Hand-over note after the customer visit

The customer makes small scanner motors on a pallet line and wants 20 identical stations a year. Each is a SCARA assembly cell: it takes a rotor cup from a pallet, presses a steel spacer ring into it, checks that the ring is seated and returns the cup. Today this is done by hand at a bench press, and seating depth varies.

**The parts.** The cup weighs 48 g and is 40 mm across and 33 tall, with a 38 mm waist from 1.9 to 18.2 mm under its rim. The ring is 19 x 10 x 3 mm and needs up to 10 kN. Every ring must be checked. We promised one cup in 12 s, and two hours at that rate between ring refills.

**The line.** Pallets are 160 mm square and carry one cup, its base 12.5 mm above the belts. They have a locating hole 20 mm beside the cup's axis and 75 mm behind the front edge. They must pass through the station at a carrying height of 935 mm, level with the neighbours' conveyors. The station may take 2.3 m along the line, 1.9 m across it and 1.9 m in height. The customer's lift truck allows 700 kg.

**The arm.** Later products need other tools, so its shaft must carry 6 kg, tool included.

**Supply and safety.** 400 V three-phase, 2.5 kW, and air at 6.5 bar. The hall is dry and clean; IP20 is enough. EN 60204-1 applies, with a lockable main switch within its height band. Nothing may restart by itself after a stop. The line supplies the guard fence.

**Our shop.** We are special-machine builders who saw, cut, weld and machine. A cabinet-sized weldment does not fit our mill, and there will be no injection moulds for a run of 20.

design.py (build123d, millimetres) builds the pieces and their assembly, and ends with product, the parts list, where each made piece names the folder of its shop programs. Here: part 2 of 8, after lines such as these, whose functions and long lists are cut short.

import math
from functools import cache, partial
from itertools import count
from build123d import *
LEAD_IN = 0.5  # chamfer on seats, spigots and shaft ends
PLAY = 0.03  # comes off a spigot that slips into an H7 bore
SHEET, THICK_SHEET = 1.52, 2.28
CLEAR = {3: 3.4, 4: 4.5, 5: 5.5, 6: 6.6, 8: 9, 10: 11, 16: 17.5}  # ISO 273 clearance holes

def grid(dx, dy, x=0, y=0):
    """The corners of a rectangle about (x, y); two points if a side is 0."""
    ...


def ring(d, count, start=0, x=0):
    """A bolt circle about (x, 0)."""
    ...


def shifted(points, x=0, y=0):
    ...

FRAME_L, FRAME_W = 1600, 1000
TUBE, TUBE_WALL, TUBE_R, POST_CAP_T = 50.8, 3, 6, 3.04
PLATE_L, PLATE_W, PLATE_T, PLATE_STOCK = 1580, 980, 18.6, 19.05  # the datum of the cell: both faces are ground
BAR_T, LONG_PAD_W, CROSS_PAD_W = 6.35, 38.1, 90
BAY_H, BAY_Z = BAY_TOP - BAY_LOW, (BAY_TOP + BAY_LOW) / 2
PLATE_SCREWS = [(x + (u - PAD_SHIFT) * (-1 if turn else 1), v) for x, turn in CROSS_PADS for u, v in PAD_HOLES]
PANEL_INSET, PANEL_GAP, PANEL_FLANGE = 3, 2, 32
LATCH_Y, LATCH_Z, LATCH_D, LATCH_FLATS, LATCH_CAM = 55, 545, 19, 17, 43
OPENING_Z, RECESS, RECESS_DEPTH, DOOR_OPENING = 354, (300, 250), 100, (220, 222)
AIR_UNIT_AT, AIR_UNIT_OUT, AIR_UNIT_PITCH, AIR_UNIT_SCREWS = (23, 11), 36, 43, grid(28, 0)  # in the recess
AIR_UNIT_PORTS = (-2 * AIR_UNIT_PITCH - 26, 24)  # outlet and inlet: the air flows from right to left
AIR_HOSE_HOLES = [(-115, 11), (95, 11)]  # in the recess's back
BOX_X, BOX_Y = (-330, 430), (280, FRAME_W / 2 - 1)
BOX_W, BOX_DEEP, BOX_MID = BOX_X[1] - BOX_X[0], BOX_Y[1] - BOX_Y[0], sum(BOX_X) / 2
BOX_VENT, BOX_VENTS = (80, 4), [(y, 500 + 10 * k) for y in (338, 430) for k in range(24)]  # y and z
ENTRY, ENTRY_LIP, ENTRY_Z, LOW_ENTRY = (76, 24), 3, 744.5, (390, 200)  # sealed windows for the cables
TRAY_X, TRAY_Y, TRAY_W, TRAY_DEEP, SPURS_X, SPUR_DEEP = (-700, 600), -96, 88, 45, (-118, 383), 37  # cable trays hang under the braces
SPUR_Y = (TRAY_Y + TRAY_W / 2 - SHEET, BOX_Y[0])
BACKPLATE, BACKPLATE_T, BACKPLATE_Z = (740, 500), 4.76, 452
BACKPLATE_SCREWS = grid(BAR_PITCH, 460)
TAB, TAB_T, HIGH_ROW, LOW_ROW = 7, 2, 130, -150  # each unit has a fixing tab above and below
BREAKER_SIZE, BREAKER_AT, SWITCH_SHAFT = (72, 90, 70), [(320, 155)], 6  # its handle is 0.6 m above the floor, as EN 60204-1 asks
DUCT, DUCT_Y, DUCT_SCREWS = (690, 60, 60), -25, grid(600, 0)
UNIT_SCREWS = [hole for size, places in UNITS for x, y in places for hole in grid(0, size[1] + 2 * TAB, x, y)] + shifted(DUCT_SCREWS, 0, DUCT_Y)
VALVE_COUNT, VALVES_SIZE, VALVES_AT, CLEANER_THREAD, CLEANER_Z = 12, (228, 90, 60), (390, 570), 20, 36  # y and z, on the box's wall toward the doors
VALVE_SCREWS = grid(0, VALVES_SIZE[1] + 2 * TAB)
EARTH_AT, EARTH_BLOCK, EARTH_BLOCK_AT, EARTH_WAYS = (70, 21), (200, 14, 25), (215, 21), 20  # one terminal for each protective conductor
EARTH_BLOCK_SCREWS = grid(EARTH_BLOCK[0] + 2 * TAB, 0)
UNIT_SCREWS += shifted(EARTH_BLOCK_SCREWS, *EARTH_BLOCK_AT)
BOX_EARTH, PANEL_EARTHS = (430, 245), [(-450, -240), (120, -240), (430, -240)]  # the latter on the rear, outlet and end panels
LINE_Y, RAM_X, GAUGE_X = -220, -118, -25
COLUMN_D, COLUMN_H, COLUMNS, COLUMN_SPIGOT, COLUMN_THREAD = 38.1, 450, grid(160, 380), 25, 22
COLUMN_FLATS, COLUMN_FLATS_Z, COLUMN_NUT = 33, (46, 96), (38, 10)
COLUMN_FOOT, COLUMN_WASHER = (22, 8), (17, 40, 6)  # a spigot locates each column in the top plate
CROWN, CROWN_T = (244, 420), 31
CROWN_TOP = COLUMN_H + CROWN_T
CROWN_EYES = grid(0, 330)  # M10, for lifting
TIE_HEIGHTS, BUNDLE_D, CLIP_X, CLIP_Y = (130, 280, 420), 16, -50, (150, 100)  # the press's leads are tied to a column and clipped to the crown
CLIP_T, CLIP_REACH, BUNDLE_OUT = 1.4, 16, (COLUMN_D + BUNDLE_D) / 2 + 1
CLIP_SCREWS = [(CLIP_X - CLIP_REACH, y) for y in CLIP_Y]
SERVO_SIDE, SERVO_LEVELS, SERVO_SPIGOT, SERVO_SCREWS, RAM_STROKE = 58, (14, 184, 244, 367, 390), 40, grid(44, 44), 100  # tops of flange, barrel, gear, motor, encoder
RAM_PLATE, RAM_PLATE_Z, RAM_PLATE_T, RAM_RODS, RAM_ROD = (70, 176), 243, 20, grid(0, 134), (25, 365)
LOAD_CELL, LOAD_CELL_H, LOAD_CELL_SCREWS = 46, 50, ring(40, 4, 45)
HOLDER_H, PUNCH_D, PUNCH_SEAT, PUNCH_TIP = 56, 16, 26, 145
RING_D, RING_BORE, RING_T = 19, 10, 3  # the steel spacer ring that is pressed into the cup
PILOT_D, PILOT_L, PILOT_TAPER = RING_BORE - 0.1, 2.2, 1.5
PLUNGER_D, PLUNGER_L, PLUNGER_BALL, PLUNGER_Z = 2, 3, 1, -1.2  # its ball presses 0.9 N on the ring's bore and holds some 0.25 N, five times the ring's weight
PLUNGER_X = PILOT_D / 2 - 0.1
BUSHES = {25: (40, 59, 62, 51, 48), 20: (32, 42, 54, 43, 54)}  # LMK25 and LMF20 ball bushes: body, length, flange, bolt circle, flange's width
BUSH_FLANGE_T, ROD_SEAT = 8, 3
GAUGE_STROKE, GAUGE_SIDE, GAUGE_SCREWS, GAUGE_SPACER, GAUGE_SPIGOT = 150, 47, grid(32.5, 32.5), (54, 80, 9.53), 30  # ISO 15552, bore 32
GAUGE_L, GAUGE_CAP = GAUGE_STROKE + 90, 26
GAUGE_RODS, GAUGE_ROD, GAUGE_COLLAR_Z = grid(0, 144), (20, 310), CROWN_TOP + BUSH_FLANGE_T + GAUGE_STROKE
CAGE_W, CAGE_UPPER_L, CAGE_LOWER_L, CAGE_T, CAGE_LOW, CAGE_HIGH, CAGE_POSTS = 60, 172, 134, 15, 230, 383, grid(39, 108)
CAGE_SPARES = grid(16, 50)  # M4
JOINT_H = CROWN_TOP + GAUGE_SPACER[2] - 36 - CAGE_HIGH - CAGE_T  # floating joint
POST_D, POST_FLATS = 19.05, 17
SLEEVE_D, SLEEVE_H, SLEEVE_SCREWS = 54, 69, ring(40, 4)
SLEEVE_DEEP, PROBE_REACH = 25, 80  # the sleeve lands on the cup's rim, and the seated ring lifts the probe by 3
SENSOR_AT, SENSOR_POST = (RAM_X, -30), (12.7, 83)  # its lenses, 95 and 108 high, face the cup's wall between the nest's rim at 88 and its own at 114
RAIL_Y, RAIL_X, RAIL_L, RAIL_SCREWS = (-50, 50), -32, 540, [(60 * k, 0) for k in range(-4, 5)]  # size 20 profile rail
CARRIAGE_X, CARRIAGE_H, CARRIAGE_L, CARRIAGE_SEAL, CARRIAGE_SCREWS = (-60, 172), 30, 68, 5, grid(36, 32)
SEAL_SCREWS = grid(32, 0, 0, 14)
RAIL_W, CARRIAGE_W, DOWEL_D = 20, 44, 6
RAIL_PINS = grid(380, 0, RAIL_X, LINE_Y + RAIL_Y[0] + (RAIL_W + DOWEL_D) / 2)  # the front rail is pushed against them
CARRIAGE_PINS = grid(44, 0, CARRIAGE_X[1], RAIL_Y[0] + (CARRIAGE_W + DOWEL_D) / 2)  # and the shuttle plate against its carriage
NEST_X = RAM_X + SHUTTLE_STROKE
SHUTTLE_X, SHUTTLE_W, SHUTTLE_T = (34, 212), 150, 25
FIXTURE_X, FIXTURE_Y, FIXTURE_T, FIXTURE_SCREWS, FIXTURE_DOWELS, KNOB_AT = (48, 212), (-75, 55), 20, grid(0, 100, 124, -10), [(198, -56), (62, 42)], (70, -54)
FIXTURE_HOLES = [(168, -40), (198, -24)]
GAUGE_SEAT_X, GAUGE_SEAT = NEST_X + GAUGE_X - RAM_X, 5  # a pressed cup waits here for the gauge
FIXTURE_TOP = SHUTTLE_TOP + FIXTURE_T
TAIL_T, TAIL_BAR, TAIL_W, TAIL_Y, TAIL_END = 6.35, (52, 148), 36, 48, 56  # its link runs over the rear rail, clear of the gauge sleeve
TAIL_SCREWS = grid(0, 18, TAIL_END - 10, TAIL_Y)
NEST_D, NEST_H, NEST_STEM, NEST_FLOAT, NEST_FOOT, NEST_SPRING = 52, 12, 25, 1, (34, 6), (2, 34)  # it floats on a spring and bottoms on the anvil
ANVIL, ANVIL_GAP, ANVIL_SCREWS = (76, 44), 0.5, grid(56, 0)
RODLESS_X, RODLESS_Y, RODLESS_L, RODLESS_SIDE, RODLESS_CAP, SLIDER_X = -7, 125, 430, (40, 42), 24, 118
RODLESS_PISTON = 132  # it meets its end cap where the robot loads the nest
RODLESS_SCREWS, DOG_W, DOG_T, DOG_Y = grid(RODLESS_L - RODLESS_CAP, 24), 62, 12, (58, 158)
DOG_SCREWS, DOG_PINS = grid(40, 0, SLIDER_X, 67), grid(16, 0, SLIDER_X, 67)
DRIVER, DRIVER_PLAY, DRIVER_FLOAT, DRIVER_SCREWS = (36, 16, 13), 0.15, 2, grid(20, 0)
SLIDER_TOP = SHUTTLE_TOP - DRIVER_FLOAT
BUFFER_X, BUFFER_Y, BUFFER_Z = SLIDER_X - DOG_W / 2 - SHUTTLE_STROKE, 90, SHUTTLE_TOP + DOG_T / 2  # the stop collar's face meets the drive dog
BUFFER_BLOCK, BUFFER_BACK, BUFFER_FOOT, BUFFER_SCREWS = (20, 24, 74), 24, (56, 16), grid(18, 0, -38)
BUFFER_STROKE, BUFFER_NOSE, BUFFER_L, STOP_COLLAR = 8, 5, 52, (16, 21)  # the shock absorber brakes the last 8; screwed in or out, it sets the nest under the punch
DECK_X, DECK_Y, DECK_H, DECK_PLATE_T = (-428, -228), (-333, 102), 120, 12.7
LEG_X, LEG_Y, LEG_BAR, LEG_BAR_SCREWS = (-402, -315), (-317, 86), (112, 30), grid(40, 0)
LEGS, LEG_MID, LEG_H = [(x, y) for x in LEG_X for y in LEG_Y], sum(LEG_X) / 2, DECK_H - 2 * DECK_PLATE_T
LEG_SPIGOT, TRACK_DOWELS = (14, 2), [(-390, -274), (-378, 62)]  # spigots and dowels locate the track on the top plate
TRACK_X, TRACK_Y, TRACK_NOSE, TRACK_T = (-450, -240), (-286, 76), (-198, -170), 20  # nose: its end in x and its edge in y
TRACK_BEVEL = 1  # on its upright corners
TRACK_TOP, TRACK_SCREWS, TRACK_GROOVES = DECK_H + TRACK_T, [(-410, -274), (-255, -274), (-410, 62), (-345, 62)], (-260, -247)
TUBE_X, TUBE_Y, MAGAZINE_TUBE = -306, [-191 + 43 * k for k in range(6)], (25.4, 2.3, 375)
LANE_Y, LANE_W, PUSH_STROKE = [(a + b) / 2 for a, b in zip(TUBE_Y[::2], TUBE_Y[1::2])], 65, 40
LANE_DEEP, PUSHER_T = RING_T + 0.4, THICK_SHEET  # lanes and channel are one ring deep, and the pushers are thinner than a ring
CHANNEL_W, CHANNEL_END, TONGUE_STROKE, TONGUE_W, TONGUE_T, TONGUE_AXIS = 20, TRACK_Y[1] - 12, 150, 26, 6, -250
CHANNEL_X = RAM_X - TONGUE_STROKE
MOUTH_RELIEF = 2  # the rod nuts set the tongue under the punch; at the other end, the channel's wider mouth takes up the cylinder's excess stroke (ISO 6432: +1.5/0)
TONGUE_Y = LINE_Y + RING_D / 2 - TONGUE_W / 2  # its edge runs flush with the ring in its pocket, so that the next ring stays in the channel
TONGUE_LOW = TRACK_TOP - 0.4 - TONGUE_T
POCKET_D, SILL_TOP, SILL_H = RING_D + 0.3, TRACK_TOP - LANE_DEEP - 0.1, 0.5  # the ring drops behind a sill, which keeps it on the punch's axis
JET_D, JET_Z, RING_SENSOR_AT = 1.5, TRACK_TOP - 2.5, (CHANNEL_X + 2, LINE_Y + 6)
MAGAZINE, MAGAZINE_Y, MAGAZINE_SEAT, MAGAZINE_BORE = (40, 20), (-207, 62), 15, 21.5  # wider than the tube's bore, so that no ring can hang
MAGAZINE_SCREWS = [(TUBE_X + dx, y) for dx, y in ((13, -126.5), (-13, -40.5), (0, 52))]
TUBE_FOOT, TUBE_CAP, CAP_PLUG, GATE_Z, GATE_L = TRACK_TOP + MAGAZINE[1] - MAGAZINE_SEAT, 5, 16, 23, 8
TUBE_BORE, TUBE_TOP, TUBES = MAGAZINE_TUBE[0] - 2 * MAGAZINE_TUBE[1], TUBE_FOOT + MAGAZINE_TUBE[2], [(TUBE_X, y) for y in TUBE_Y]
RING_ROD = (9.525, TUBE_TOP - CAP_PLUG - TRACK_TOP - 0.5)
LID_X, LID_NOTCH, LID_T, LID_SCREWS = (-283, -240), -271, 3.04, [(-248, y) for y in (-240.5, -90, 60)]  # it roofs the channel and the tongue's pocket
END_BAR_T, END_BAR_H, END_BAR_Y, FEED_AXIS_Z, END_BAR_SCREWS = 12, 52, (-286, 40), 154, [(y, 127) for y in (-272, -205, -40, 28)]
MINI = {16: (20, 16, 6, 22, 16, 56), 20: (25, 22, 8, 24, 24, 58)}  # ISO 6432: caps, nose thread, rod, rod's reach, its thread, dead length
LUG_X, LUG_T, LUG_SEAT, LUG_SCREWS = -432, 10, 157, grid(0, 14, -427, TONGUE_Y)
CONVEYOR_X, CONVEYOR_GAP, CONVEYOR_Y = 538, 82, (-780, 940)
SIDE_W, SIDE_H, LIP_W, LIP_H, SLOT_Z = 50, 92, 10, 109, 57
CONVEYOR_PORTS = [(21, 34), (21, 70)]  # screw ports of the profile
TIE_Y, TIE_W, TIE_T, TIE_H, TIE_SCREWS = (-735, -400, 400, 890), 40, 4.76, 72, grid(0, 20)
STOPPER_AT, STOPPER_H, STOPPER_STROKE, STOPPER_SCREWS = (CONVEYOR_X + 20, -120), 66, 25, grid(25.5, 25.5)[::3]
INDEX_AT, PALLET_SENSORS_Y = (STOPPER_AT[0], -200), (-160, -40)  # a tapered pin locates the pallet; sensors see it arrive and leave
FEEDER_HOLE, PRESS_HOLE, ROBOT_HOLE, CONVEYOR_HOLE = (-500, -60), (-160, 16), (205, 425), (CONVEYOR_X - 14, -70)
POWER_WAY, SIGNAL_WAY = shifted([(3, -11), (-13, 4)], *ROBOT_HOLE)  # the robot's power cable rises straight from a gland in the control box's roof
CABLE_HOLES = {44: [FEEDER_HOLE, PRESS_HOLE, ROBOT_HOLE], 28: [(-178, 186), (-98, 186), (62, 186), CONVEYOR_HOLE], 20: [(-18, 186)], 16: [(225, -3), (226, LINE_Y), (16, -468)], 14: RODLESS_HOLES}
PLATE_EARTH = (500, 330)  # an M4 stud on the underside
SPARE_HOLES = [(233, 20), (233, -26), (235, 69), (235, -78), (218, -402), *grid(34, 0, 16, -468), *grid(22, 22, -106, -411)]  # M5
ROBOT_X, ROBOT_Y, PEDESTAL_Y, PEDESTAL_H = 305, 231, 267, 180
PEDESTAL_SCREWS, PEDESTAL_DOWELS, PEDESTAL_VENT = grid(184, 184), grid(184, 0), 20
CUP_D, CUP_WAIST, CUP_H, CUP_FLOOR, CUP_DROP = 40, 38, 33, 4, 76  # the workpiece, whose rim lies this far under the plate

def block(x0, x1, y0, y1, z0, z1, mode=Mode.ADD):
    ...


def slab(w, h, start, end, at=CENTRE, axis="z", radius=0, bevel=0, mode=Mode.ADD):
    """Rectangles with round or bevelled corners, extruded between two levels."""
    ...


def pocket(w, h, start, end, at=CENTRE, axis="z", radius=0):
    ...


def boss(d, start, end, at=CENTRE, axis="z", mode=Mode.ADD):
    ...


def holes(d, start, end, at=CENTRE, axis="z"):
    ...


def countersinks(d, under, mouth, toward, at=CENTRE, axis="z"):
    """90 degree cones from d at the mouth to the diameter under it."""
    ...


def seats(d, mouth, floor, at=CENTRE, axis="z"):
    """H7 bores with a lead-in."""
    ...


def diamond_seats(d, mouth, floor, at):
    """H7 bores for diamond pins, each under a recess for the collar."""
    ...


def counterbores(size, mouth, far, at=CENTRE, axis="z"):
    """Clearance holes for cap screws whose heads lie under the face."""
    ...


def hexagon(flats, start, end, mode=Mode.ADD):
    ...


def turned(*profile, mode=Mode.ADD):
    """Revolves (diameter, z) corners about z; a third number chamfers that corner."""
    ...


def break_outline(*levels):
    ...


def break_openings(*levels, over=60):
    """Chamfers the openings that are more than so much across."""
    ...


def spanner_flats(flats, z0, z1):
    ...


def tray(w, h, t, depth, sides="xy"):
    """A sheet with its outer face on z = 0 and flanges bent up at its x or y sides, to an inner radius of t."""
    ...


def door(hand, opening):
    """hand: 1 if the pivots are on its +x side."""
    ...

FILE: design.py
@cache
def make_rear_door():
    with BuildPart() as sheet:
        door(-1, DOOR_OPENING)
    return sheet.part


@cache
def make_recess():
    with BuildPart() as box:
        tray(RECESS[0] + 2 * SHEET, RECESS[1] + 2 * SHEET, SHEET, RECESS_DEPTH)
        holes(CLEAR[4], 0, SHEET, shifted(AIR_UNIT_SCREWS, *AIR_UNIT_AT))
        holes(14, 0, SHEET, AIR_HOSE_HOLES)
    return box.part


@cache
def make_air_unit():
    """The air passes the filter-regulator with its gauge, then the lubricator, then the shut-off valve. Its back lies on z = 0, and y is up."""
    with BuildPart() as unit:
        slab(40, 40, 0, 56, bevel=3)
        slab(40, 36, 16, 56, [(-AIR_UNIT_PITCH, 0)], bevel=3)
        slab(38, 56, 14, 58, [(-2 * AIR_UNIT_PITCH, 4)], bevel=3)
        boss(22, *AIR_UNIT_PORTS, [(0, AIR_UNIT_OUT)], "x")
        slab(8, 48, 10, 62, grid(AIR_UNIT_PITCH, 0, -AIR_UNIT_PITCH), bevel=1)  # the clamps that join its three parts
        bowls = [(0, AIR_UNIT_OUT), (-AIR_UNIT_PITCH, AIR_UNIT_OUT)]
        boss(32, -84, -18, bowls[:1], "y")
        boss(32, -66, -18, bowls[1:], "y")
        boss(34, -32, -18, bowls, "y")  # the bowls' locking rings
        boss(12, -98, -84, bowls[:1], "y")
        boss(12, -80, -66, bowls[1:], "y")
        boss(34, 20, 42, bowls[:1], "y")
        boss(30, 42, 72, bowls[:1], "y")
        boss(24, 18, 24, bowls[1:], "y")
        boss(13, 24, 46, bowls[1:], "y")
        boss(32, 32, 44, [(-2 * AIR_UNIT_PITCH, AIR_UNIT_OUT)], "y")
        boss(18, 56, 74)
        boss(38, 74, 94)
        holes(33, 92, 94)
        holes(8, *AIR_UNIT_PORTS, [(0, AIR_UNIT_OUT)], "x")
        holes(4, 0, 12, AIR_UNIT_SCREWS)
    return unit.part


@cache
def make_shoulder_screw(thread, d, length):  # ISO 7379
    head, high, key = {6: (10, 4.5, 3), 8: (13, 5.5, 4)}[d]
    with BuildPart() as screw:
        turned((0, -9.5), (thread, -9.5, 0.5), (thread, 0), (d - PLAY, 0), (d - PLAY, length), (head, length), (head, length + high, 0.5), (0, length + high))
        hexagon(key, length + 2, length + high, Mode.SUBTRACT)
    return screw.part


@cache
def make_latch_body():
    with BuildPart() as body:
        boss(LATCH_D, 0, TUBE - PANEL_INSET - 0.2)
        pocket(LATCH_FLATS, LATCH_D, 0, TUBE, grid(2 * LATCH_FLATS, 0))
        turned((0, -3), (24, -3, 1.5), (24, 0), (0, 0))
        holes(12, -3, TUBE)
    return body.part


@cache
def make_latch_cam():
    """The plug, with the cam that reaches behind the middle post."""
    grip = TUBE - PANEL_INSET
    with BuildPart() as cam:
        boss(11.9, -3, grip)
        pocket(2, 8, -3, 3)
        slab(LATCH_CAM + 9, 18, grip, grip + 3, [((9 - LATCH_CAM) / 2, 0)], radius=8)
    return cam.part


@cache
def make_control_box():
    """Its back lies on z = 0 and it opens toward +z; y is up, and its air leaves on its +x side."""
    # The welds that close its corners are left out
    def on_side(points):
        return [(z - BAY_Z, y - BOX_Y[0]) for y, z in points]
    side, (w, h) = BOX_W / 2, ENTRY
    with BuildPart() as box:
        tray(BOX_W, BAY_H, SHEET, BOX_DEEP)
        pocket(w, h, 0, SHEET, [(BOX_MID - x, ENTRY_Z - BAY_Z) for x in (SPURS_X[0], ROBOT_HOLE[0])], radius=6)
        pocket(h, w, side - SHEET, side, on_side([LOW_ENTRY]), "x", 6)
        pocket(h, w, -side, SHEET - side, on_side([(VALVES_AT[0], ENTRY_Z)]), "x", 6)
        pocket(*BOX_VENT[::-1], side - SHEET, side, on_side(BOX_VENTS), "x", 1.5)
        holes(25.5, BAY_H / 2 - SHEET, BAY_H / 2, [(BOX_MID - POWER_WAY[0], POWER_WAY[1] - BOX_Y[0])], "y")
        holes(CLEAR[4], side - SHEET, side, on_side([BOX_EARTH]), "x")
        holes(CLEAR[4], -side, SHEET - side, on_side(shifted([hole[::-1] for hole in VALVE_SCREWS], *VALVES_AT)), "x")
    return box.part


@cache
def make_entry_seal():
    # Slit lips close round the cables; they are left out
    w, h = ENTRY
    with BuildPart() as seal:
        slab(w, h, 0, SHEET, radius=6)
        for start in (-2, SHEET):
            slab(w + 2 * ENTRY_LIP, h + 2 * ENTRY_LIP, start, start + 2, radius=6 + ENTRY_LIP)
        pocket(w - 4, h - 4, -2, SHEET + 2, radius=4)
    return seal.part


@cache
def make_cable_tray():
    """It runs along y, and is notched for its two spurs."""
    middle = sum(TRAY_X) / 2
    with BuildPart() as channel:
        tray(TRAY_W, TRAY_X[1] - TRAY_X[0], SHEET, TRAY_DEEP, "x")
        pocket(TRAY_W + 1, 2 * SPUR_DEEP, -TRAY_W, 0, [(x - middle, TRAY_DEEP) for x in SPURS_X], "x")
    return channel.part


@cache
def make_tray_spur():
    with BuildPart() as channel:
        tray(TRAY_W, SPUR_Y[1] - SPUR_Y[0], SHEET, SPUR_DEEP, "x")
    return channel.part


@cache
def make_backplate():
    with BuildPart() as plate:
        slab(*BACKPLATE, 0, BACKPLATE_T, radius=5)
        holes(CLEAR[6], 0, BACKPLATE_T, BACKPLATE_SCREWS)
        holes(4, 0, BACKPLATE_T, UNIT_SCREWS + [EARTH_AT])
    return plate.part


@cache
def make_control_unit(size, ways=1):
    """A housed unit for the backplate, with rows of terminals on its front and vents above and below."""
    w, h, depth = size
    with BuildPart() as unit:
        slab(w, h, 0, depth, radius=2)
        slab(w - 10, h + 4 * TAB, 0, TAB_T, radius=3)
        holes(CLEAR[4], 0, TAB_T, grid(0, h + 2 * TAB))
        columns = [(k + 0.5) * w / ways - w / 2 for k in range(ways)]
        slab(0.6 * w / ways, h / 4, depth, depth + 10, [(x, y) for x in columns for y in (-h / 4, h / 4)])
        pocket(w - 12, h + 1, depth / 2, depth / 2 + 3)
        slab(w - 12, h - 4, depth / 2, depth / 2 + 3)
    return unit.part


@cache
def make_breaker():
    with BuildPart() as breaker:
        add(make_control_unit(BREAKER_SIZE))
        holes(12, BREAKER_SIZE[2] - 12, BREAKER_SIZE[2])
        holes(18, BREAKER_SIZE[2] - 12, BREAKER_SIZE[2] - 6)
    return breaker.part


@cache
def make_switch_shaft():
    """The main switch's rotor, with its square extension."""
    with BuildPart() as shaft:
        boss(17.9, BREAKER_SIZE[2] - 11.95, BREAKER_SIZE[2] - 6.05)
        boss(11.9, BREAKER_SIZE[2] - 7, BREAKER_SIZE[2])
        slab(SWITCH_SHAFT, SWITCH_SHAFT, BREAKER_SIZE[2], FRAME_W / 2 - BOX_Y[0] - SHEET - BAR_T - BACKPLATE_T)
    return shaft.part


@cache
def make_switch_handle():
    with BuildPart() as handle:
        slab(64, 64, 0, 8, radius=6)
        boss(22, -16, 0)
        holes(16, -16, 8)
    return handle.part


@cache
def make_switch_knob():
    """It lets go of the shaft only when it is turned off, and then takes a padlock."""
    with BuildPart() as knob:
        turned((0, -16), (15.9, -16), (15.9, 8.1), (50, 8.1), (50, 18), (0, 18))
        slab(14, 56, 18, 36, radius=5)
        holes(8, -8, 8, [(14, 27)], "x")
        pocket(SWITCH_SHAFT + 0.1, SWITCH_SHAFT + 0.1, -16, 0.1 - SHEET)
    return knob.part


@cache
def make_valve_manifold():
    with BuildPart() as manifold:
        add(make_control_unit(VALVES_SIZE, VALVE_COUNT))
        holes(CLEANER_THREAD, VALVES_SIZE[0] / 2 - 14, VALVES_SIZE[0], [(0, CLEANER_Z)], "x")  # all exhausts meet here
    return manifold.part


@cache
def make_exhaust_cleaner():
    with BuildPart() as cleaner:
        turned((0, -10), (CLEANER_THREAD, -10, 1), (CLEANER_THREAD, 0), (26, 0), (26, 12), (60, 12, 3), (60, 110, 3), (48, 110), (48, 140, 6), (0, 140))
        hexagon(27, 0, 10)
    return cleaner.part


@cache
def make_wiring_duct():
    # Its slots and lid are left out
    length, w, depth = DUCT
    with BuildPart() as duct:
        slab(length, w, 0, depth)
        pocket(length, w - 2 * TAB_T, TAB_T, depth)
        holes(CLEAR[4], 0, TAB_T, DUCT_SCREWS)
    return duct.part


def earth_way(k):
    return ((k + 0.5) / EARTH_WAYS - 0.5) * EARTH_BLOCK[0]


@cache
def make_earth_block():
    length, w, depth = EARTH_BLOCK
    with BuildPart() as terminals:
        slab(length, w, 0, depth)
        slab(length + 4 * TAB, w, 0, TAB_T, radius=3)
        holes(CLEAR[4], 0, TAB_T, EARTH_BLOCK_SCREWS)
        holes(4.2, depth - 2, depth, [(earth_way(k), 0) for k in range(EARTH_WAYS)])
    return terminals.part


# ---- Top plate

@cache
def make_top_plate():
    with BuildPart() as plate:
        slab(PLATE_L, PLATE_W, -PLATE_T, 0, radius=3)
        break_outline(-PLATE_T, 0)
        for d, at in CABLE_HOLES.items():
            holes(d, -PLATE_T, 0, at)
        break_openings(0, over=15)
        seats(COLUMN_FOOT[0], 0, -PLATE_T, shifted(COLUMNS, RAM_X, LINE_Y))
        seats(DOWEL_D, 0, -PLATE_T, RAIL_PINS + [(LEG_MID, y) for y in LEG_Y])
        holes(8, -PLATE_T, 12 - PLATE_T, PLATE_SCREWS)
        holes(4, -PLATE_T, 10 - PLATE_T, [PLATE_EARTH])
        holes(8, -PLATE_T, 0, shifted(PEDESTAL_SCREWS, ROBOT_X, PEDESTAL_Y) + [SENSOR_AT])
        seats(8, 0, -PLATE_T, shifted(PEDESTAL_DOWELS, ROBOT_X, PEDESTAL_Y))
        holes(6, -PLATE_T, 0, shifted(ANVIL_SCREWS, RAM_X, LINE_Y) + shifted(BUFFER_SCREWS, BUFFER_X - BUFFER_BACK, LINE_Y + BUFFER_Y))
        holes(6, -PLATE_T, 0, [hole for y in LEG_Y for hole in shifted(LEG_BAR_SCREWS, LEG_MID, y)] + [hole for y in TIE_Y[1:3] for hole in shifted(TIE_SCREWS, CONVEYOR_X, y)])
        holes(5, -PLATE_T, 0, [hole for y in RAIL_Y for hole in shifted(RAIL_SCREWS, RAIL_X, LINE_Y + y)] + SPARE_HOLES)
        holes(5, -PLATE_T, 0, shifted(RODLESS_SCREWS, RODLESS_X, LINE_Y + RODLESS_Y) + shifted(STOPPER_SCREWS, *STOPPER_AT) + shifted(STOPPER_SCREWS, *INDEX_AT))
    return plate.part


@cache
def make_cable_bush(d):
    with BuildPart() as bush:
        catch, barb = -PLATE_T - 0.5, 1.4 if d > 20 else 0.9
        turned((d - 3, catch - 3), (d - 1, catch - 3), (d + barb, catch), (d - 0.2, catch), (d - 0.2, 0), (d + 5, 0), (d + 5, 1.5, LEAD_IN), (d - 3, 1.5, 1))
        with PolarLocations(0, 2 if d < 20 else 4, 0, 180), Locations((0, 0, catch - 3)):  # slits make its wall into snap fingers
            Box(2 * d, 1.5, PLATE_T, align=(Align.CENTER, Align.CENTER, Align.MIN), mode=Mode.SUBTRACT)
    return bush.part


# ---- Press

@cache
def make_column():
    neck, end = COLUMN_H + CROWN_T - 4, CROWN_TOP + 2 * COLUMN_NUT[1] + 2
    foot, low = COLUMN_FOOT[0] - PLAY, -COLUMN_FOOT[1]
    with BuildPart() as column:
        turned((0, 34), (16, 34), (16, low), (foot, low, LEAD_IN), (foot, 0), (COLUMN_D, 0, 1), (COLUMN_D, COLUMN_H, 1), (COLUMN_SPIGOT - PLAY, COLUMN_H), (COLUMN_SPIGOT - PLAY, neck - 4, LEAD_IN),
               (COLUMN_THREAD - 2.2, neck - 4), (COLUMN_THREAD - 2.2, neck - 1), (COLUMN_THREAD, neck - 1), (COLUMN_THREAD, end, 1), (0, end))
        spanner_flats(COLUMN_FLATS, *COLUMN_FLATS_Z)
    return column.part


@cache
def make_column_nut():
    d, t = COLUMN_NUT
    with BuildPart() as nut:
        turned((COLUMN_THREAD, 0), (d, 0, 1.5), (d, t, 1.5), (COLUMN_THREAD, t))
        with Locations((0, 0, t / 2)), PolarLocations(d / 2, 4):
            Box(5, 5, t, mode=Mode.SUBTRACT)
    return nut.part


def bush_screws(rod):
    return ring(BUSHES[rod][3], 4, 45)


@cache
def make_crown():
    gauge = GAUGE_X - RAM_X
    with BuildPart() as crown:
        slab(*CROWN, 0, CROWN_T, bevel=4)
        seats(COLUMN_SPIGOT, 0, CROWN_T, COLUMNS)
        seats(SERVO_SPIGOT, CROWN_T, 0)
        counterbores(8, 0, CROWN_T, SERVO_SCREWS)
        holes(GAUGE_SPIGOT + 1, 0, CROWN_T, [(gauge, 0)])
        counterbores(6, 0, CROWN_T, shifted(GAUGE_SCREWS, gauge))
        for rod, at in ((25, RAM_RODS), (20, shifted(GAUGE_RODS, gauge))):
            seats(BUSHES[rod][0], CROWN_T, 0, at)
            holes(5, CROWN_T - 14, CROWN_T, [hole for x, y in at for hole in shifted(bush_screws(rod), x, y)])
        holes(10, 0, CROWN_T, CROWN_EYES)
        holes(5, CROWN_T - 14, CROWN_T, CLIP_SCREWS)
    return crown.part


@cache
def make_ball_bush(rod):
    d, length, flange, _, width = BUSHES[rod]
    with BuildPart() as bush:
        turned((rod + 0.04, BUSH_FLANGE_T - length), (d - 0.01, BUSH_FLANGE_T - length, 1), (d - 0.01, 0), (flange, 0), (flange, BUSH_FLANGE_T, LEAD_IN), (rod + 0.04, BUSH_FLANGE_T, 1))
        slab(width + 0.1, width + 0.1, -length, length, mode=Mode.INTERSECT)
        holes(CLEAR[5], 0, BUSH_FLANGE_T, bush_screws(rod))
        holes(9, 3, BUSH_FLANGE_T, bush_screws(rod))
    return bush.part


@cache
def make_guide_rod(d, length):
    with BuildPart() as rod:
        turned((0, 26), (10, 26), (10, 0), (d - 0.01, 0, LEAD_IN), (d - 0.01, length, 1), (10, length), (10, length - 20), (0, length - 20))
    return rod.part


@cache
def make_servo_cylinder():
    flange, barrel, gear, motor, top = SERVO_LEVELS
    with BuildPart() as case:
        slab(SERVO_SIDE + 4, SERVO_SIDE + 4, 0, flange, bevel=4)
        slab(SERVO_SIDE - 4, SERVO_SIDE - 4, flange, barrel - 16, bevel=6)
        pocket(6, 8, flange, barrel - 16, grid(SERVO_SIDE - 4, 0))  # sensor slots
        pocket(8, 6, flange, barrel - 16, grid(0, SERVO_SIDE - 4))
        slab(SERVO_SIDE - 2, SERVO_SIDE - 2, barrel - 16, barrel, bevel=4)
        slab(SERVO_SIDE + 2, SERVO_SIDE + 2, barrel, gear, bevel=3)
        slab(SERVO_SIDE + 4, SERVO_SIDE + 4, gear, gear + 6, bevel=3)  # the motor's flange
        slab(SERVO_SIDE, SERVO_SIDE, gear, motor, bevel=8)
        boss(7, gear + 6, gear + 10, grid(SERVO_SIDE - 5, SERVO_SIDE - 5))  # screw heads
        boss(6, motor, motor + 3, grid(SERVO_SIDE - 13, SERVO_SIDE - 13))
        turned((0, motor), (54, motor), (54, top, 1), (0, top))
        slab(16, 18, -SERVO_SIDE / 2 - 8, 0, [(0, motor - 12), (0, motor - 62)], "x")  # plugs
        boss(SERVO_SPIGOT - PLAY, -6, 0)
        holes(8, 0, 16, SERVO_SCREWS)
        holes(25.1, -6, 0)
        holes(32, 0, barrel - 20)
    return case.part


@cache
def make_servo_ram():
    low = RAM_PLATE_Z + RAM_PLATE_T + LOAD_CELL_H - CROWN_TOP
    with BuildPart() as ram:
        turned((0, low - 16), (16, low - 16, 1), (16, low), (25, low, LEAD_IN), (25, RAM_STROKE + 2), (31.9, RAM_STROKE + 2), (31.9, RAM_STROKE + 42), (0, RAM_STROKE + 42))
        spanner_flats(22, low + 4, low + 18)
    return ram.part


@cache
def make_load_cell():
    with BuildPart() as cell:
        slab(LOAD_CELL, LOAD_CELL, 0, LOAD_CELL_H, bevel=2)
        boss(9, -LOAD_CELL / 2 - 10, 0, [(0, LOAD_CELL_H / 2)], "x")
        holes(16, LOAD_CELL_H - 20, LOAD_CELL_H)
        holes(5, 0, 14, LOAD_CELL_SCREWS)
    return cell.part

@cache
def make_ram_plate():
    with BuildPart() as plate:
        slab(*RAM_PLATE, 0, RAM_PLATE_T, bevel=3)
        seats(RAM_ROD[0], RAM_PLATE_T, RAM_PLATE_T - ROD_SEAT, RAM_RODS)
        counterbores(10, 0, RAM_PLATE_T, RAM_RODS)
        seats(20, 0, 3.5)
        holes(CLEAR[5], 0, RAM_PLATE_T, LOAD_CELL_SCREWS)
    return plate.part


@cache
def make_punch_holder():
    with BuildPart() as holder:
        turned((0, 3), (20 - PLAY, 3, LEAD_IN), (20 - PLAY, 0), (50, 0, LEAD_IN), (50, -10, LEAD_IN), (30, -10), (30, -HOLDER_H, 1), (PUNCH_D, -HOLDER_H, LEAD_IN),
               (PUNCH_D, PUNCH_SEAT - HOLDER_H), (0, PUNCH_SEAT - HOLDER_H))
        holes(CLEAR[5], -10, 0, LOAD_CELL_SCREWS)
        holes(6, -15, 0, [(0, 12 - HOLDER_H)], "y")
    return holder.part


@cache
def make_punch():
    length = RAM_PLATE_Z - HOLDER_H + PUNCH_SEAT - PUNCH_TIP
    tip = -PILOT_L - PILOT_TAPER
    with BuildPart() as punch:  # the tapered pilot enters the ring, and a sprung ball in its side holds the ring
        turned((0, tip), (PILOT_D, tip, PILOT_TAPER), (PILOT_D, 0), (PUNCH_D - PLAY, 0), (PUNCH_D - PLAY, length, LEAD_IN), (0, length))
        holes(PLUNGER_D + 0.1, PLUNGER_X - PLUNGER_L, PILOT_D, [(0, PLUNGER_Z)], "x")
    return punch.part


@cache
def make_ball_plunger():
    with BuildPart() as plunger:
        boss(PLUNGER_D, -PLUNGER_L, 0)
        with Locations((0, 0, -0.1)):
            Sphere(PLUNGER_BALL / 2)
    return plunger.part


@cache
def make_cable_tie():
    """It goes round a column and the leads on the column's +x side."""
    loop = tapered(COLUMN_D / 2 + 1.3, BUNDLE_D / 2 + 2.3, BUNDLE_OUT)
    with BuildPart() as tie:
        extrude(loop(0) - loop(1.3), amount=2.4, both=True)
        slab(5.6, 8, -4, 4, [(-COLUMN_D / 2 - 3, 0)], radius=1)
    return tie.part


@cache
def make_cable_clip():
    """The leads run along y, and its screw is at the origin."""
    middle = [(CLIP_REACH, BUNDLE_D / 2 + CLIP_T)]
    with BuildPart() as clip:
        boss(BUNDLE_D + 2 * CLIP_T, -6, 6, middle, "y")
        block(-6, CLIP_REACH, -6, 6, 0, 2 * CLIP_T)
        holes(BUNDLE_D, -6, 6, middle, "y")
        holes(CLEAR[5], 0, 2 * CLIP_T)
    return clip.part


@cache
def make_gauge_spacer():
    w, length, t = GAUGE_SPACER
    with BuildPart() as spacer:
        slab(w, length, 0, t, bevel=3)
        holes(GAUGE_SPIGOT + 0.3, 0, t)
        holes(CLEAR[6], 0, t, GAUGE_SCREWS)
    return spacer.part


@cache
def make_gauge_cylinder():
    length, cap = GAUGE_L, GAUGE_CAP
    with BuildPart() as body:
        slab(GAUGE_SIDE, GAUGE_SIDE, 0, cap, bevel=3)
        slab(GAUGE_SIDE - 3, GAUGE_SIDE - 3, cap, length - cap, radius=6)
        pocket(5, 12, cap, length - cap, grid(GAUGE_SIDE - 3, 0))
        pocket(12, 5, cap, length - cap, grid(0, GAUGE_SIDE - 3))
        slab(GAUGE_SIDE, GAUGE_SIDE, length - cap, length, bevel=3)
        boss(GAUGE_SPIGOT, -18, length + 4)
        slab(11, 24, -GAUGE_SIDE / 2 - 5, 0, [(0, cap + 18), (0, length - cap - 18)], "y")  # end switches
        holes(6, 0, 16, GAUGE_SCREWS)
        holes(6, length - 16, length, GAUGE_SCREWS)
        holes(4, GAUGE_SIDE / 2 - 7, GAUGE_SIDE, [(0, cap / 2), (0, length - cap / 2)], "y")  # push-in ports
        holes(12.1, -18, cap)
        holes(32, cap, length - cap)
    return body.part


@cache
def make_gauge_piston():
    with BuildPart() as piston:
        turned((0, -48), (10, -48, 0.8), (10, -26), (12, -26), (12, 26.1 + GAUGE_STROKE), (31.9, 26.1 + GAUGE_STROKE), (31.9, 63.9 + GAUGE_STROKE), (0, 63.9 + GAUGE_STROKE))
    return piston.part


@cache
def make_floating_joint():
    with BuildPart() as joint:
        turned((0, -12), (10, -12, 0.8), (10, 0), (15, 0), (15, 12), (26, 12, 1), (26, 36, 2), (16, 36), (16, JOINT_H), (10, JOINT_H), (10, JOINT_H - 15), (0, JOINT_H - 15))
        hexagon(17, 0, 6)
    return joint.part


@cache
def make_cage_top():
    with BuildPart() as plate:
        slab(CAGE_W, CAGE_UPPER_L, 0, CAGE_T, bevel=3)
        holes(10, 0, CAGE_T)  # M10 x 1.25, for the floating joint
        seats(GAUGE_ROD[0], CAGE_T, CAGE_T - ROD_SEAT, GAUGE_RODS)
        holes(CLEAR[10], 0, CAGE_T, GAUGE_RODS)
        counterbores(6, CAGE_T, 0, CAGE_POSTS)
        holes(4, 0, CAGE_T, CAGE_SPARES)
    return plate.part


@cache
def make_cage_bottom():
    with BuildPart() as plate:
        slab(CAGE_W, CAGE_LOWER_L, 0, CAGE_T, bevel=3)
        holes(12, 0, CAGE_T)
        seats(24, 0, 3.5)
        holes(CLEAR[5], 0, CAGE_T, SLEEVE_SCREWS)
        counterbores(6, 0, CAGE_T, CAGE_POSTS)
    return plate.part


def spacer_post(length, flats_z):
    turned((0, 18), (6, 18), (6, 0), (POST_D, 0, LEAD_IN), (POST_D, length, LEAD_IN), (6, length), (6, length - 18), (0, length - 18))
    spanner_flats(POST_FLATS, flats_z - 10, flats_z + 10)


@cache
def make_cage_post():
    with BuildPart() as post:
        spacer_post(CAGE_HIGH - CAGE_LOW - CAGE_T, 69)
    return post.part


@cache
def make_gauge_sleeve():
    with BuildPart() as sleeve:
        turned((14, 3), (24 - PLAY, 3, LEAD_IN), (24 - PLAY, 0), (SLEEVE_D, 0, LEAD_IN), (SLEEVE_D, -SLEEVE_H, 1), (CUP_D + 0.4, -SLEEVE_H, 1.5), (CUP_D + 0.4, SLEEVE_DEEP - SLEEVE_H),
               (CUP_D - 8, SLEEVE_DEEP - SLEEVE_H), (CUP_D - 8, -24), (14, -24))
        holes(5, -15, 0, SLEEVE_SCREWS)
    return sleeve.part


@cache
def make_probe():
    with BuildPart() as probe:
        turned((0, 7 - PROBE_REACH), (2.5, 7 - PROBE_REACH), (2.5, -PROBE_REACH), (5, -PROBE_REACH), (5, -40), (8, -40), (8, -11), (12, -11), (12, 0), (20, 0), (20, 100, 2), (8, 100), (8, 112), (0, 112))
        hexagon(20, 0, 8)
    return probe.part


@cache
def make_probe_tip():
    with BuildPart() as tip:
        turned((0, -8), (14, -8, LEAD_IN), (14, -5), (5, -5), (5, 0), (2.5, 0), (2.5, 5), (0, 5))
    return tip.part


@cache
def make_sensor_post():
    d, high = SENSOR_POST
    with BuildPart() as post:
        turned((0, -12), (8, -12, 1), (8, -3), (6.2, -3), (6.2, 0), (d, 0), (d, high, LEAD_IN), (4, high), (4, high - 13), (0, high - 13))
    return post.part


@cache
def make_sensor():
    with BuildPart() as sensor:
        slab(20, 44, 0, 3, [(0, -12)], radius=2)
        slab(18, 26, 3, 34, [(0, -21)], radius=2)
        holes(8, -35, -33, [(0, 12), (0, 25)], "y")
        holes(CLEAR[4], 0, 3)
    return sensor.part


# ---- Shuttle

def rail_section(length, play, mode=Mode.ADD):
    w, waist, h = RAIL_W / 2 + play, 7.3 + play, 17.5
    half = [(w, -play), (w, 0.45 * h), (waist, 0.58 * h), (waist, 0.68 * h), (w, 0.8 * h), (w, 0.95 * h + play), (w - 1, h + play)]
    with BuildSketch(Plane.YZ) as section:
        Polygon(*half, *[(-y, z) for y, z in reversed(half)], align=None)
    extrude(section.sketch, amount=length / 2, both=True, mode=mode)


@cache
def make_rail():
    with BuildPart() as rail:
        rail_section(RAIL_L, 0)
        holes(6, 0, 17.5, RAIL_SCREWS)
        holes(9.5, 9, 17.5, RAIL_SCREWS)
    return rail.part


@cache
def make_carriage():
    with BuildPart() as carriage:
        slab(CARRIAGE_W, CARRIAGE_H - 4.6, -25.25, 25.25, [(0, CARRIAGE_H / 2 + 2.3)], "x", bevel=0.6)
        block(-CARRIAGE_L / 2, CARRIAGE_L / 2, -21.3, 21.3, 4.6, CARRIAGE_H - 1.2)
        rail_section(CARRIAGE_L, 0.05, Mode.SUBTRACT)
        holes(5, CARRIAGE_H - 7, CARRIAGE_H, CARRIAGE_SCREWS)
        for end in (-1, 1):
            holes(3, end * CARRIAGE_L / 2, end * (CARRIAGE_L / 2 - 7), SEAL_SCREWS, "x")
    return carriage.part


@cache
def make_carriage_seal():
    """With its two screws."""
    with BuildPart() as seal:
        block(-CARRIAGE_SEAL / 2, CARRIAGE_SEAL / 2, -21, 21, 4.6, CARRIAGE_H - 1.5)
        rail_section(CARRIAGE_L, 0.1, Mode.SUBTRACT)
        boss(3, -CARRIAGE_SEAL / 2 - 5, 0, SEAL_SCREWS, "x")
    return seal.part


def carriage_holes(x):
    return [hole for y in RAIL_Y for hole in shifted(CARRIAGE_SCREWS, x, y)]


@cache
def make_shuttle_plate():
    x0, x1 = SHUTTLE_X
    with BuildPart() as plate:
        slab(x1 - x0, SHUTTLE_W, 0, SHUTTLE_T, [((x0 + x1) / 2, 0)], bevel=2)
        pocket(2 * (TAIL_END - x0) + 1, TAIL_W + 1, 0, TAIL_T, [(x0, TAIL_Y)], radius=5)
        seats(NEST_STEM, SHUTTLE_T, 0, [(NEST_X, 0)])
        holes(NEST_FOOT[0] + 1, 0, NEST_FOOT[1], [(NEST_X, 0)])
        counterbores(5, SHUTTLE_T, 0, carriage_holes(CARRIAGE_X[1]) + TAIL_SCREWS)
        holes(6, 0, SHUTTLE_T, FIXTURE_SCREWS + [KNOB_AT])
        holes(5, SHUTTLE_T - 15, SHUTTLE_T, DOG_SCREWS)
        seats(DOWEL_D, SHUTTLE_T, 0, FIXTURE_DOWELS[:1] + CARRIAGE_PINS + DOG_PINS[:1])
        diamond_seats(DOWEL_D, SHUTTLE_T, 0, FIXTURE_DOWELS[1:] + DOG_PINS[1:])
        countersinks(DOWEL_D + 2 * LEAD_IN, DOWEL_D, 0, SHUTTLE_T, CARRIAGE_PINS)
    return plate.part


@cache
def make_fixture_plate():
    (x0, x1), (y0, y1) = FIXTURE_X, FIXTURE_Y
    with BuildPart() as plate:
        slab(x1 - x0, y1 - y0, 0, FIXTURE_T, [((x0 + x1) / 2, (y0 + y1) / 2)], bevel=2)
        holes(NEST_D + 1, 0, FIXTURE_T, [(NEST_X, 0)])
        seats(CUP_D + 0.2, FIXTURE_T, FIXTURE_T - GAUGE_SEAT, [(GAUGE_SEAT_X, 0)])
        counterbores(6, FIXTURE_T, 0, FIXTURE_SCREWS)
        holes(CLEAR[6], 0, FIXTURE_T, [KNOB_AT])
        holes(15, 0, FIXTURE_T, FIXTURE_HOLES)
        seats(6, 0, FIXTURE_T, FIXTURE_DOWELS)
        holes(4, y0, y0 + 10, grid(20, 0, 102, FIXTURE_T / 2), "y")  # spare
    return plate.part


@cache
def make_shuttle_tail():
    with BuildPart() as tail:
        with BuildSketch() as outline:
            with Locations((CARRIAGE_X[0], 0)):
                Rectangle(*TAIL_BAR)
            with Locations((CARRIAGE_X[0], TAIL_Y)):
                Rectangle(TAIL_END - CARRIAGE_X[0], TAIL_W, align=(Align.MIN, Align.CENTER))
            with Locations((GAUGE_X, 0)):
                Circle(SLEEVE_D / 2 + 2, mode=Mode.SUBTRACT)
            fillet(outline.vertices().group_by(Axis.X)[-1], 5)
        extrude(amount=TAIL_T)
        holes(CLEAR[5], 0, TAIL_T, carriage_holes(CARRIAGE_X[0]))
        holes(5, 0, TAIL_T, TAIL_SCREWS)
    return tail.part


@cache
def make_nest():
    low = CARRIAGE_H + NEST_FOOT[1] - FIXTURE_TOP - NEST_FLOAT
    with BuildPart() as nest:
        turned((0, low + 18), (6, low + 18), (6, low), (NEST_STEM - 0.05, low, LEAD_IN), (NEST_STEM - 0.05, -FIXTURE_T), (29, -FIXTURE_T, LEAD_IN), (29, 0), (NEST_D, 0, LEAD_IN), 
               (NEST_D, NEST_H, 1), (CUP_D + 0.2, NEST_H, 1.5), (CUP_D + 0.2, 5), (0, 5))
    return nest.part


@cache
def make_nest_spring():
    wire, d = NEST_SPRING
    with BuildPart() as spring:
        boss(d, 0, FIXTURE_T + NEST_FLOAT)
        holes(d - 2 * wire, 0, FIXTURE_T + NEST_FLOAT)
    return spring.part


@cache
def make_nest_foot():
    d, t = NEST_FOOT
    with BuildPart() as foot:
        turned((CLEAR[6], t), (CLEAR[6], 3.72), (14.04, 0), (d, 0, LEAD_IN), (d, t, LEAD_IN))
    return foot.part


@cache
def make_knob():
    with BuildPart() as knob:
        turned((0, -32), (6, -32, 0.6), (6, 0), (16, 0), (16, 8), (38, 8, 2), (38, 18, 2), (24, 18), (22, 16), (0, 16))
        holes(5, 8, 18, ring(41, 10))
    return knob.part


@cache
def make_anvil():
    with BuildPart() as anvil:
        slab(*ANVIL, 0, CARRIAGE_H - ANVIL_GAP, bevel=3)
        counterbores(6, CARRIAGE_H - ANVIL_GAP, 0, ANVIL_SCREWS)
    return anvil.part


@cache
def make_rodless_body():
    w, h = RODLESS_SIDE
    with BuildPart() as body:
        slab(w - 2, h - 1, -RODLESS_L / 2, RODLESS_L / 2, [(0, h / 2 - 0.5)], "x", bevel=2)
        slab(RODLESS_CAP, w, 0, h, grid(RODLESS_L - RODLESS_CAP, 0), bevel=1.5)
        inside = RODLESS_L / 2 - RODLESS_CAP
        holes(25, -inside, inside, [(0, 18)], "x")
        block(-inside, inside, -3, 3, 18, h, Mode.SUBTRACT)
        pocket(2 * inside, 6, 8, 13, grid(0, w - 2))  # sensor slots
        counterbores(5, h, 0, RODLESS_SCREWS)
        holes(5, w / 2 - 4, w, grid(RODLESS_L - RODLESS_CAP, 0, 0, 8), "y")  # ports
    return body.part


@cache
def make_rodless_slider():
    w, h = RODLESS_SIDE
    with BuildPart() as slider:
        slab(80, w - 4, h - 0.95, SLIDER_TOP, bevel=2)
        block(-30, 30, -2.9, 2.9, 18, h)
        boss(24.9, -RODLESS_PISTON / 2, RODLESS_PISTON / 2, [(0, 18)], "x")
        holes(5, SLIDER_TOP - 10, SLIDER_TOP, DRIVER_SCREWS)
    return slider.part


@cache
def make_drive_dog():
    with BuildPart() as dog:
        slab(DOG_W, DOG_Y[1] - DOG_Y[0], 0, DOG_T, [(SLIDER_X, sum(DOG_Y) / 2)], bevel=2)
        pocket(DRIVER[0] + DRIVER_PLAY, DRIVER[1] + 2 * (DRIVER_FLOAT + 4), 0, DOG_T, [(SLIDER_X, RODLESS_Y)], radius=4)
        counterbores(5, DOG_T, 0, DOG_SCREWS)
        seats(DOWEL_D, 0, DOG_T, DOG_PINS)
    return dog.part


@cache
def make_driver():
    length, w, high = DRIVER
    with BuildPart() as driver:
        slab(length, w, 0, high, bevel=1)
        counterbores(5, high, 0, DRIVER_SCREWS)
    return driver.part


@cache
def make_buffer_block():
    w, length, high = BUFFER_BLOCK
    with BuildPart() as stop:
        block(-w, 0, -length / 2, length / 2, 0, high)
        block(-BUFFER_FOOT[0], 0, -length / 2, length / 2, 0, BUFFER_FOOT[1])
        counterbores(6, BUFFER_FOOT[1], 0, BUFFER_SCREWS)
        holes(12, -w, w, [(0, BUFFER_Z)], "x")
    return stop.part


@cache
def make_buffer():
    """The stop collar's face lies on z = 0."""
    nose, top = -BUFFER_NOSE, -BUFFER_NOSE - 7
    with BuildPart() as buffer:
        turned((4.1, nose), (12, nose), (12, nose - BUFFER_L, 1), (0, nose - BUFFER_L), (0, top - 4.1 - BUFFER_STROKE), (8.1, top - 4.1 - BUFFER_STROKE), (8.1, top), (4.1, top))
    return buffer.part


@cache
def make_buffer_plunger():
    top = -BUFFER_NOSE - 7.05
    with BuildPart() as plunger:
        turned((0, BUFFER_STROKE), (10, BUFFER_STROKE, 1), (10, BUFFER_STROKE - 4), (4, BUFFER_STROKE - 4), (4, top), (8, top), (8, top - 4), (0, top - 4))
    return plunger.part


@cache
def make_stop_collar():
    """It is screwed home on the shock absorber's nose and takes the cylinder's force."""
    d, length = STOP_COLLAR
    with BuildPart() as collar:
        turned((10.4, 0), (d, 0, LEAD_IN), (d, -length, LEAD_IN), (12, -length), (12, -BUFFER_NOSE), (10.4, -BUFFER_NOSE))
        pocket(14, 14, -length, -length / 2, grid(0, 28))
    return collar.part


# ---- Ring feeder

@cache
def make_leg_bar():
    with BuildPart() as bar:
        slab(*LEG_BAR, 0, DECK_PLATE_T, bevel=2)
        counterbores(6, 0, DECK_PLATE_T, [(x - LEG_MID, 0) for x in LEG_X])
        counterbores(6, DECK_PLATE_T, 0, LEG_BAR_SCREWS)
        seats(LEG_SPIGOT[0], DECK_PLATE_T, DECK_PLATE_T - LEG_SPIGOT[1] - 0.5, [(x - LEG_MID, 0) for x in LEG_X])
        seats(DOWEL_D, 0, DECK_PLATE_T)
    return bar.part


@cache
def make_feeder_leg():
    d, out = LEG_SPIGOT[0] - PLAY, LEG_SPIGOT[1]
    with BuildPart() as leg:
        spacer_post(LEG_H, LEG_H / 2)
        turned((6, 0), (6, -out), (d, -out, LEAD_IN), (d, 0))
        turned((6, LEG_H), (d, LEG_H), (d, LEG_H + out, LEAD_IN), (6, LEG_H + out))
    return leg.part


@cache
def make_feeder_deck():
    (x0, x1), (y0, y1) = DECK_X, DECK_Y
    with BuildPart() as deck:
        slab(x1 - x0, y1 - y0, -DECK_PLATE_T, 0, [((x0 + x1) / 2, (y0 + y1) / 2)], bevel=4)
        pocket(56, 14, -DECK_PLATE_T, 0, [(LEG_MID, y) for y in LEG_Y], radius=6.9)
        counterbores(6, 0, -DECK_PLATE_T, LEGS)
        holes(6, -DECK_PLATE_T, 0, TRACK_SCREWS)
        seats(LEG_SPIGOT[0], -DECK_PLATE_T, LEG_SPIGOT[1] + 0.5 - DECK_PLATE_T, LEGS)
        seats(DOWEL_D, 0, -DECK_PLATE_T, TRACK_DOWELS[:1])
        diamond_seats(DOWEL_D, 0, -DECK_PLATE_T, TRACK_DOWELS[1:])
    return deck.part


@cache
def make_track():
    (x0, x1), (y0, y1), (nose, edge) = TRACK_X, TRACK_Y, TRACK_NOSE
    with BuildPart() as track:
        with BuildSketch() as outline:
            Polygon((x0, y0), (nose, y0), (nose, edge), (x1, edge), (x1, y1), (x0, y1), align=None)
            chamfer(outline.vertices().sort_by_distance((x1, edge, 0))[1:], TRACK_BEVEL)
            fillet(outline.vertices().sort_by_distance((x1, edge, 0))[0], 10)
        extrude(amount=-TRACK_T)
        pocket(600, TONGUE_W + 0.2, TONGUE_LOW - TRACK_TOP, 0, [(x1, TONGUE_Y)])
        pocket(CHANNEL_W, CHANNEL_END - LINE_Y, -LANE_DEEP, 0, [(CHANNEL_X, (CHANNEL_END + LINE_Y) / 2)], radius=6)
        pocket(2 * (CHANNEL_X - x0), LANE_W, -LANE_DEEP, 0, [(x0, y) for y in LANE_Y])
        block(CHANNEL_X - CHANNEL_W / 2 - MOUTH_RELIEF, CHANNEL_X, LINE_Y, LANE_Y[0], -LANE_DEEP, 0, Mode.SUBTRACT)
        pocket(600, 7, -3, 0, [(x1, y) for y in TRACK_GROOVES])
        counterbores(6, 0, -TRACK_T, TRACK_SCREWS)
        holes(5, -14, 0, MAGAZINE_SCREWS)
        holes(4, -12, 0, LID_SCREWS)
        holes(5, x0, x0 + 15, shifted(END_BAR_SCREWS, 0, -TRACK_TOP), "x")
        seats(DOWEL_D, -TRACK_T, 12 - TRACK_T, TRACK_DOWELS)
        holes(3, y1 - 6, y1, [(CHANNEL_X, JET_Z - TRACK_TOP)], "y")
        holes(JET_D, CHANNEL_END - 1, y1, [(CHANNEL_X, JET_Z - TRACK_TOP)], "y")  # the air jet
    return track.part


@cache
def make_end_bar():
    with BuildPart() as bar:
        slab(END_BAR_Y[1] - END_BAR_Y[0], END_BAR_H, 0, END_BAR_T, [(sum(END_BAR_Y) / 2, DECK_H + END_BAR_H / 2)], bevel=2)
        holes(MINI[20][1], 0, END_BAR_T, [(TONGUE_AXIS, FEED_AXIS_Z)])
        holes(MINI[16][1], 0, END_BAR_T, [(y, FEED_AXIS_Z) for y in LANE_Y])
        holes(CLEAR[5], 0, END_BAR_T, END_BAR_SCREWS)
    return bar.part


@cache
def make_mini_cylinder(bore, stroke):
    """The shoulder behind its nose lies on z = 0, and the rod points to +z."""
    d, nose, rod, _, _, dead = MINI[bore]
    back = -dead - stroke
    with BuildPart() as body:
        turned((0, back), (d, back, 1), (d, back + 14), (bore + 2, back + 15), (bore + 2, -15), (d, -14), (d, 0, LEAD_IN), (nose, 0), (nose, 16, 1), (rod + 0.1, 16),
               (rod + 0.1, -14), (bore, -14), (bore, back + 14), (0, back + 14))
        for z in (-30, back + 30):  # end switches on their straps
            turned((bore + 1, z - 4), (bore + 4, z - 4), (bore + 4, z + 4), (bore + 1, z + 4))
            block(-4, 4, bore / 2 + 0.5, bore / 2 + 7, z - 10, z + 10)
        holes(4, -d, 4 - d / 2, [(0, -7), (0, back + 7)], "y")  # push-in ports
    return body.part


@cache
def make_mini_piston(bore, stroke):
    _, _, rod, reach, thread, dead = MINI[bore]
    with BuildPart() as piston:
        turned((0, 14.1 - dead - stroke), (bore - 0.1, 14.1 - dead - stroke), (bore - 0.1, -14.1 - stroke), (rod, -14.1 - stroke), (rod, reach + thread, 0.6), (0, reach + thread))
    return piston.part


@cache
def make_pusher():
    """Its underside lies on z = 0 and the back of its lug on x = 0."""
    length, high, t = CHANNEL_X - CHANNEL_W / 2 - PUSH_STROKE - LUG_X, FEED_AXIS_Z + 10 - TRACK_TOP + LANE_DEEP, PUSHER_T
    with BuildPart() as pusher:
        with BuildSketch(Plane.XZ) as section:
            Polygon((0, 0), (length, 0), (length, t), (t, t), (t, high), (0, high), align=None)
            fillet(section.vertices().sort_by_distance((t, t, 0))[0], t)
            fillet(section.vertices().sort_by_distance((0, 0, 0))[0], 2 * t)
        extrude(amount=(LANE_W - 0.4) / 2, both=True)
        holes(CLEAR[6], 0, t, [(0, high - 10)], "x")
    return pusher.part


@cache
def make_tongue():
    sill = SILL_TOP - TONGUE_LOW
    with BuildPart() as tongue:
        block(LUG_X, CHANNEL_X + 16, TONGUE_Y - LINE_Y - TONGUE_W / 2, TONGUE_Y - LINE_Y + TONGUE_W / 2, 0, TONGUE_T)
        pocket(POCKET_D, RING_D, sill, TONGUE_T, [(CHANNEL_X, RING_D / 2)])  # the way in, a step down from the channel
        holes(POCKET_D, sill - SILL_H, TONGUE_T, [(CHANNEL_X, 0)])
        pocket(RING_BORE, RING_D, sill - SILL_H, TONGUE_T, [(CHANNEL_X, RING_D / 2)])  # it leaves a horn of the sill at each side
        holes(11, 0, TONGUE_T, [(CHANNEL_X, 0)])
        holes(4, 0, TONGUE_T, shifted(LUG_SCREWS, 0, -LINE_Y))
    return tongue.part


@cache
def make_tongue_lug():
    low, high = TONGUE_LOW + TONGUE_T, FEED_AXIS_Z + 9
    with BuildPart() as lug:
        with BuildSketch() as outline:
            Polygon((TONGUE_Y - 12.5, low), (TONGUE_Y + 12.5, low), (TONGUE_Y + 12.5, high), (TONGUE_AXIS - 10, high), (TONGUE_AXIS - 10, TRACK_TOP + 5), (TONGUE_Y - 12.5, TRACK_TOP + 5), align=None)
            fillet(outline.vertices().sort_by_distance((TONGUE_Y - 12.5, TRACK_TOP + 5, 0))[0], 4)
        extrude(amount=LUG_T)
        holes(CLEAR[8], 0, LUG_T, [(TONGUE_AXIS, FEED_AXIS_Z)])
        holes(CLEAR[4], low, high, [(y, LUG_T / 2) for _, y in LUG_SCREWS], "y")
        holes(8, LUG_SEAT, high, [(y, LUG_T / 2) for _, y in LUG_SCREWS], "y")
    return lug.part


@cache
def make_channel_lid():
    (x0, x1), y1 = LID_X, TRACK_Y[1] - 6
    with BuildPart() as lid:
        with BuildSketch():
            Polygon((LID_NOTCH, LINE_Y - 32), (x1, LINE_Y - 32), (x1, y1), (x0, y1), (x0, LINE_Y + 11), (LID_NOTCH, LINE_Y + 11), align=None)
        extrude(amount=LID_T)
        break_outline(LID_T)
        holes(CLEAR[4], 0, LID_T, LID_SCREWS)
        holes(5, 0, LID_T, [RING_SENSOR_AT])
    return lid.part


@cache
def make_ring_sensor():
    with BuildPart() as sensor:
        turned((0, 0), (5, 0, 0.3), (5, 20), (4, 20), (4, 26), (0, 26))
    return sensor.part


@cache
def make_magazine():
    (w, high), d, tubes = MAGAZINE, MAGAZINE_TUBE[0], [(0, y) for y in TUBE_Y]
    with BuildPart() as magazine:
        slab(w, MAGAZINE_Y[1] - MAGAZINE_Y[0], 0, high, [(0, sum(MAGAZINE_Y) / 2)], bevel=2)
        seats(d + 0.1, high, high - MAGAZINE_SEAT, tubes)
        holes(MAGAZINE_BORE, 0, high, tubes)
        counterbores(5, high, 0, shifted(MAGAZINE_SCREWS, -TUBE_X))
        holes(4, -w / 2, 0, [(y, high - 7) for y in TUBE_Y], "x")
    return magazine.part


@cache
def make_magazine_tube():
    d, _, length = MAGAZINE_TUBE
    with BuildPart() as tube:
        boss(d, 0, length)
        holes(TUBE_BORE, 0, length)
        holes(4, -d, 0, [(0, GATE_Z)], "x")
    return tube.part


@cache
def make_tube_cap():
    d, plug = MAGAZINE_TUBE[0], TUBE_BORE - 0.2
    with BuildPart() as cap:
        turned((0, 15 - CAP_PLUG), (6, 15 - CAP_PLUG), (6, -CAP_PLUG), (plug, -CAP_PLUG, LEAD_IN), (plug, 0), (d, 0), (d, TUBE_CAP, LEAD_IN), (0, TUBE_CAP))
    return cap.part


@cache
def make_ring_rod():
    d, length = RING_ROD
    with BuildPart() as rod:
        turned((0, -length), (d, -length, LEAD_IN), (d, 0), (4.5, 0), (4.5, 2.5), (6, 2.5), (6, 12, 0.8), (0, 12))
    return rod.part


# ---- Conveyor

@cache
def make_conveyor_rail():
    def t_slot(x, way):
        return [(x + way * u, SLOT_Z + v) for u, v in ((-1, -4.1), (2.5, -4.1), (2.5, -8), (8.5, -8), (8.5, 8), (2.5, 8), (2.5, 4.1), (-1, 4.1))][::way]
    with BuildPart() as rail:
        with BuildSketch(Plane.XZ):
            Polygon((0, 0), (SIDE_W, 0), (SIDE_W, LIP_H), (SIDE_W - LIP_W, LIP_H), (SIDE_W - LIP_W, SIDE_H), (0, SIDE_H), align=None)
            Polygon(*t_slot(0, 1), align=None, mode=Mode.SUBTRACT)
            Polygon(*t_slot(SIDE_W, -1), align=None, mode=Mode.SUBTRACT)
            for x0, x1, z0, z1 in ((4, SIDE_W - 4, -1, 26), (12, SIDE_W - 12, 42, 62), (4, SIDE_W - 4, 78, SIDE_H - 4), (4, 13, 30, 38), (29, SIDE_W - 4, 30, 38),
                                   (29, SIDE_W - 4, 68.5, 74), (SIDE_W - LIP_W + 3, SIDE_W - 3, SIDE_H, LIP_H - 3)):
                with Locations(((x0 + x1) / 2, (z0 + z1) / 2)):
                    Rectangle(x1 - x0, z1 - z0, mode=Mode.SUBTRACT)
            with Locations(*CONVEYOR_PORTS):
                Circle(2.5, mode=Mode.SUBTRACT)
        half = (CONVEYOR_Y[1] - CONVEYOR_Y[0]) / 2
        extrude(amount=half, both=True)
        for end in (-1, 1):
            holes(6, end * half, end * (half - 20), CONVEYOR_PORTS, "y")
    return rail.part
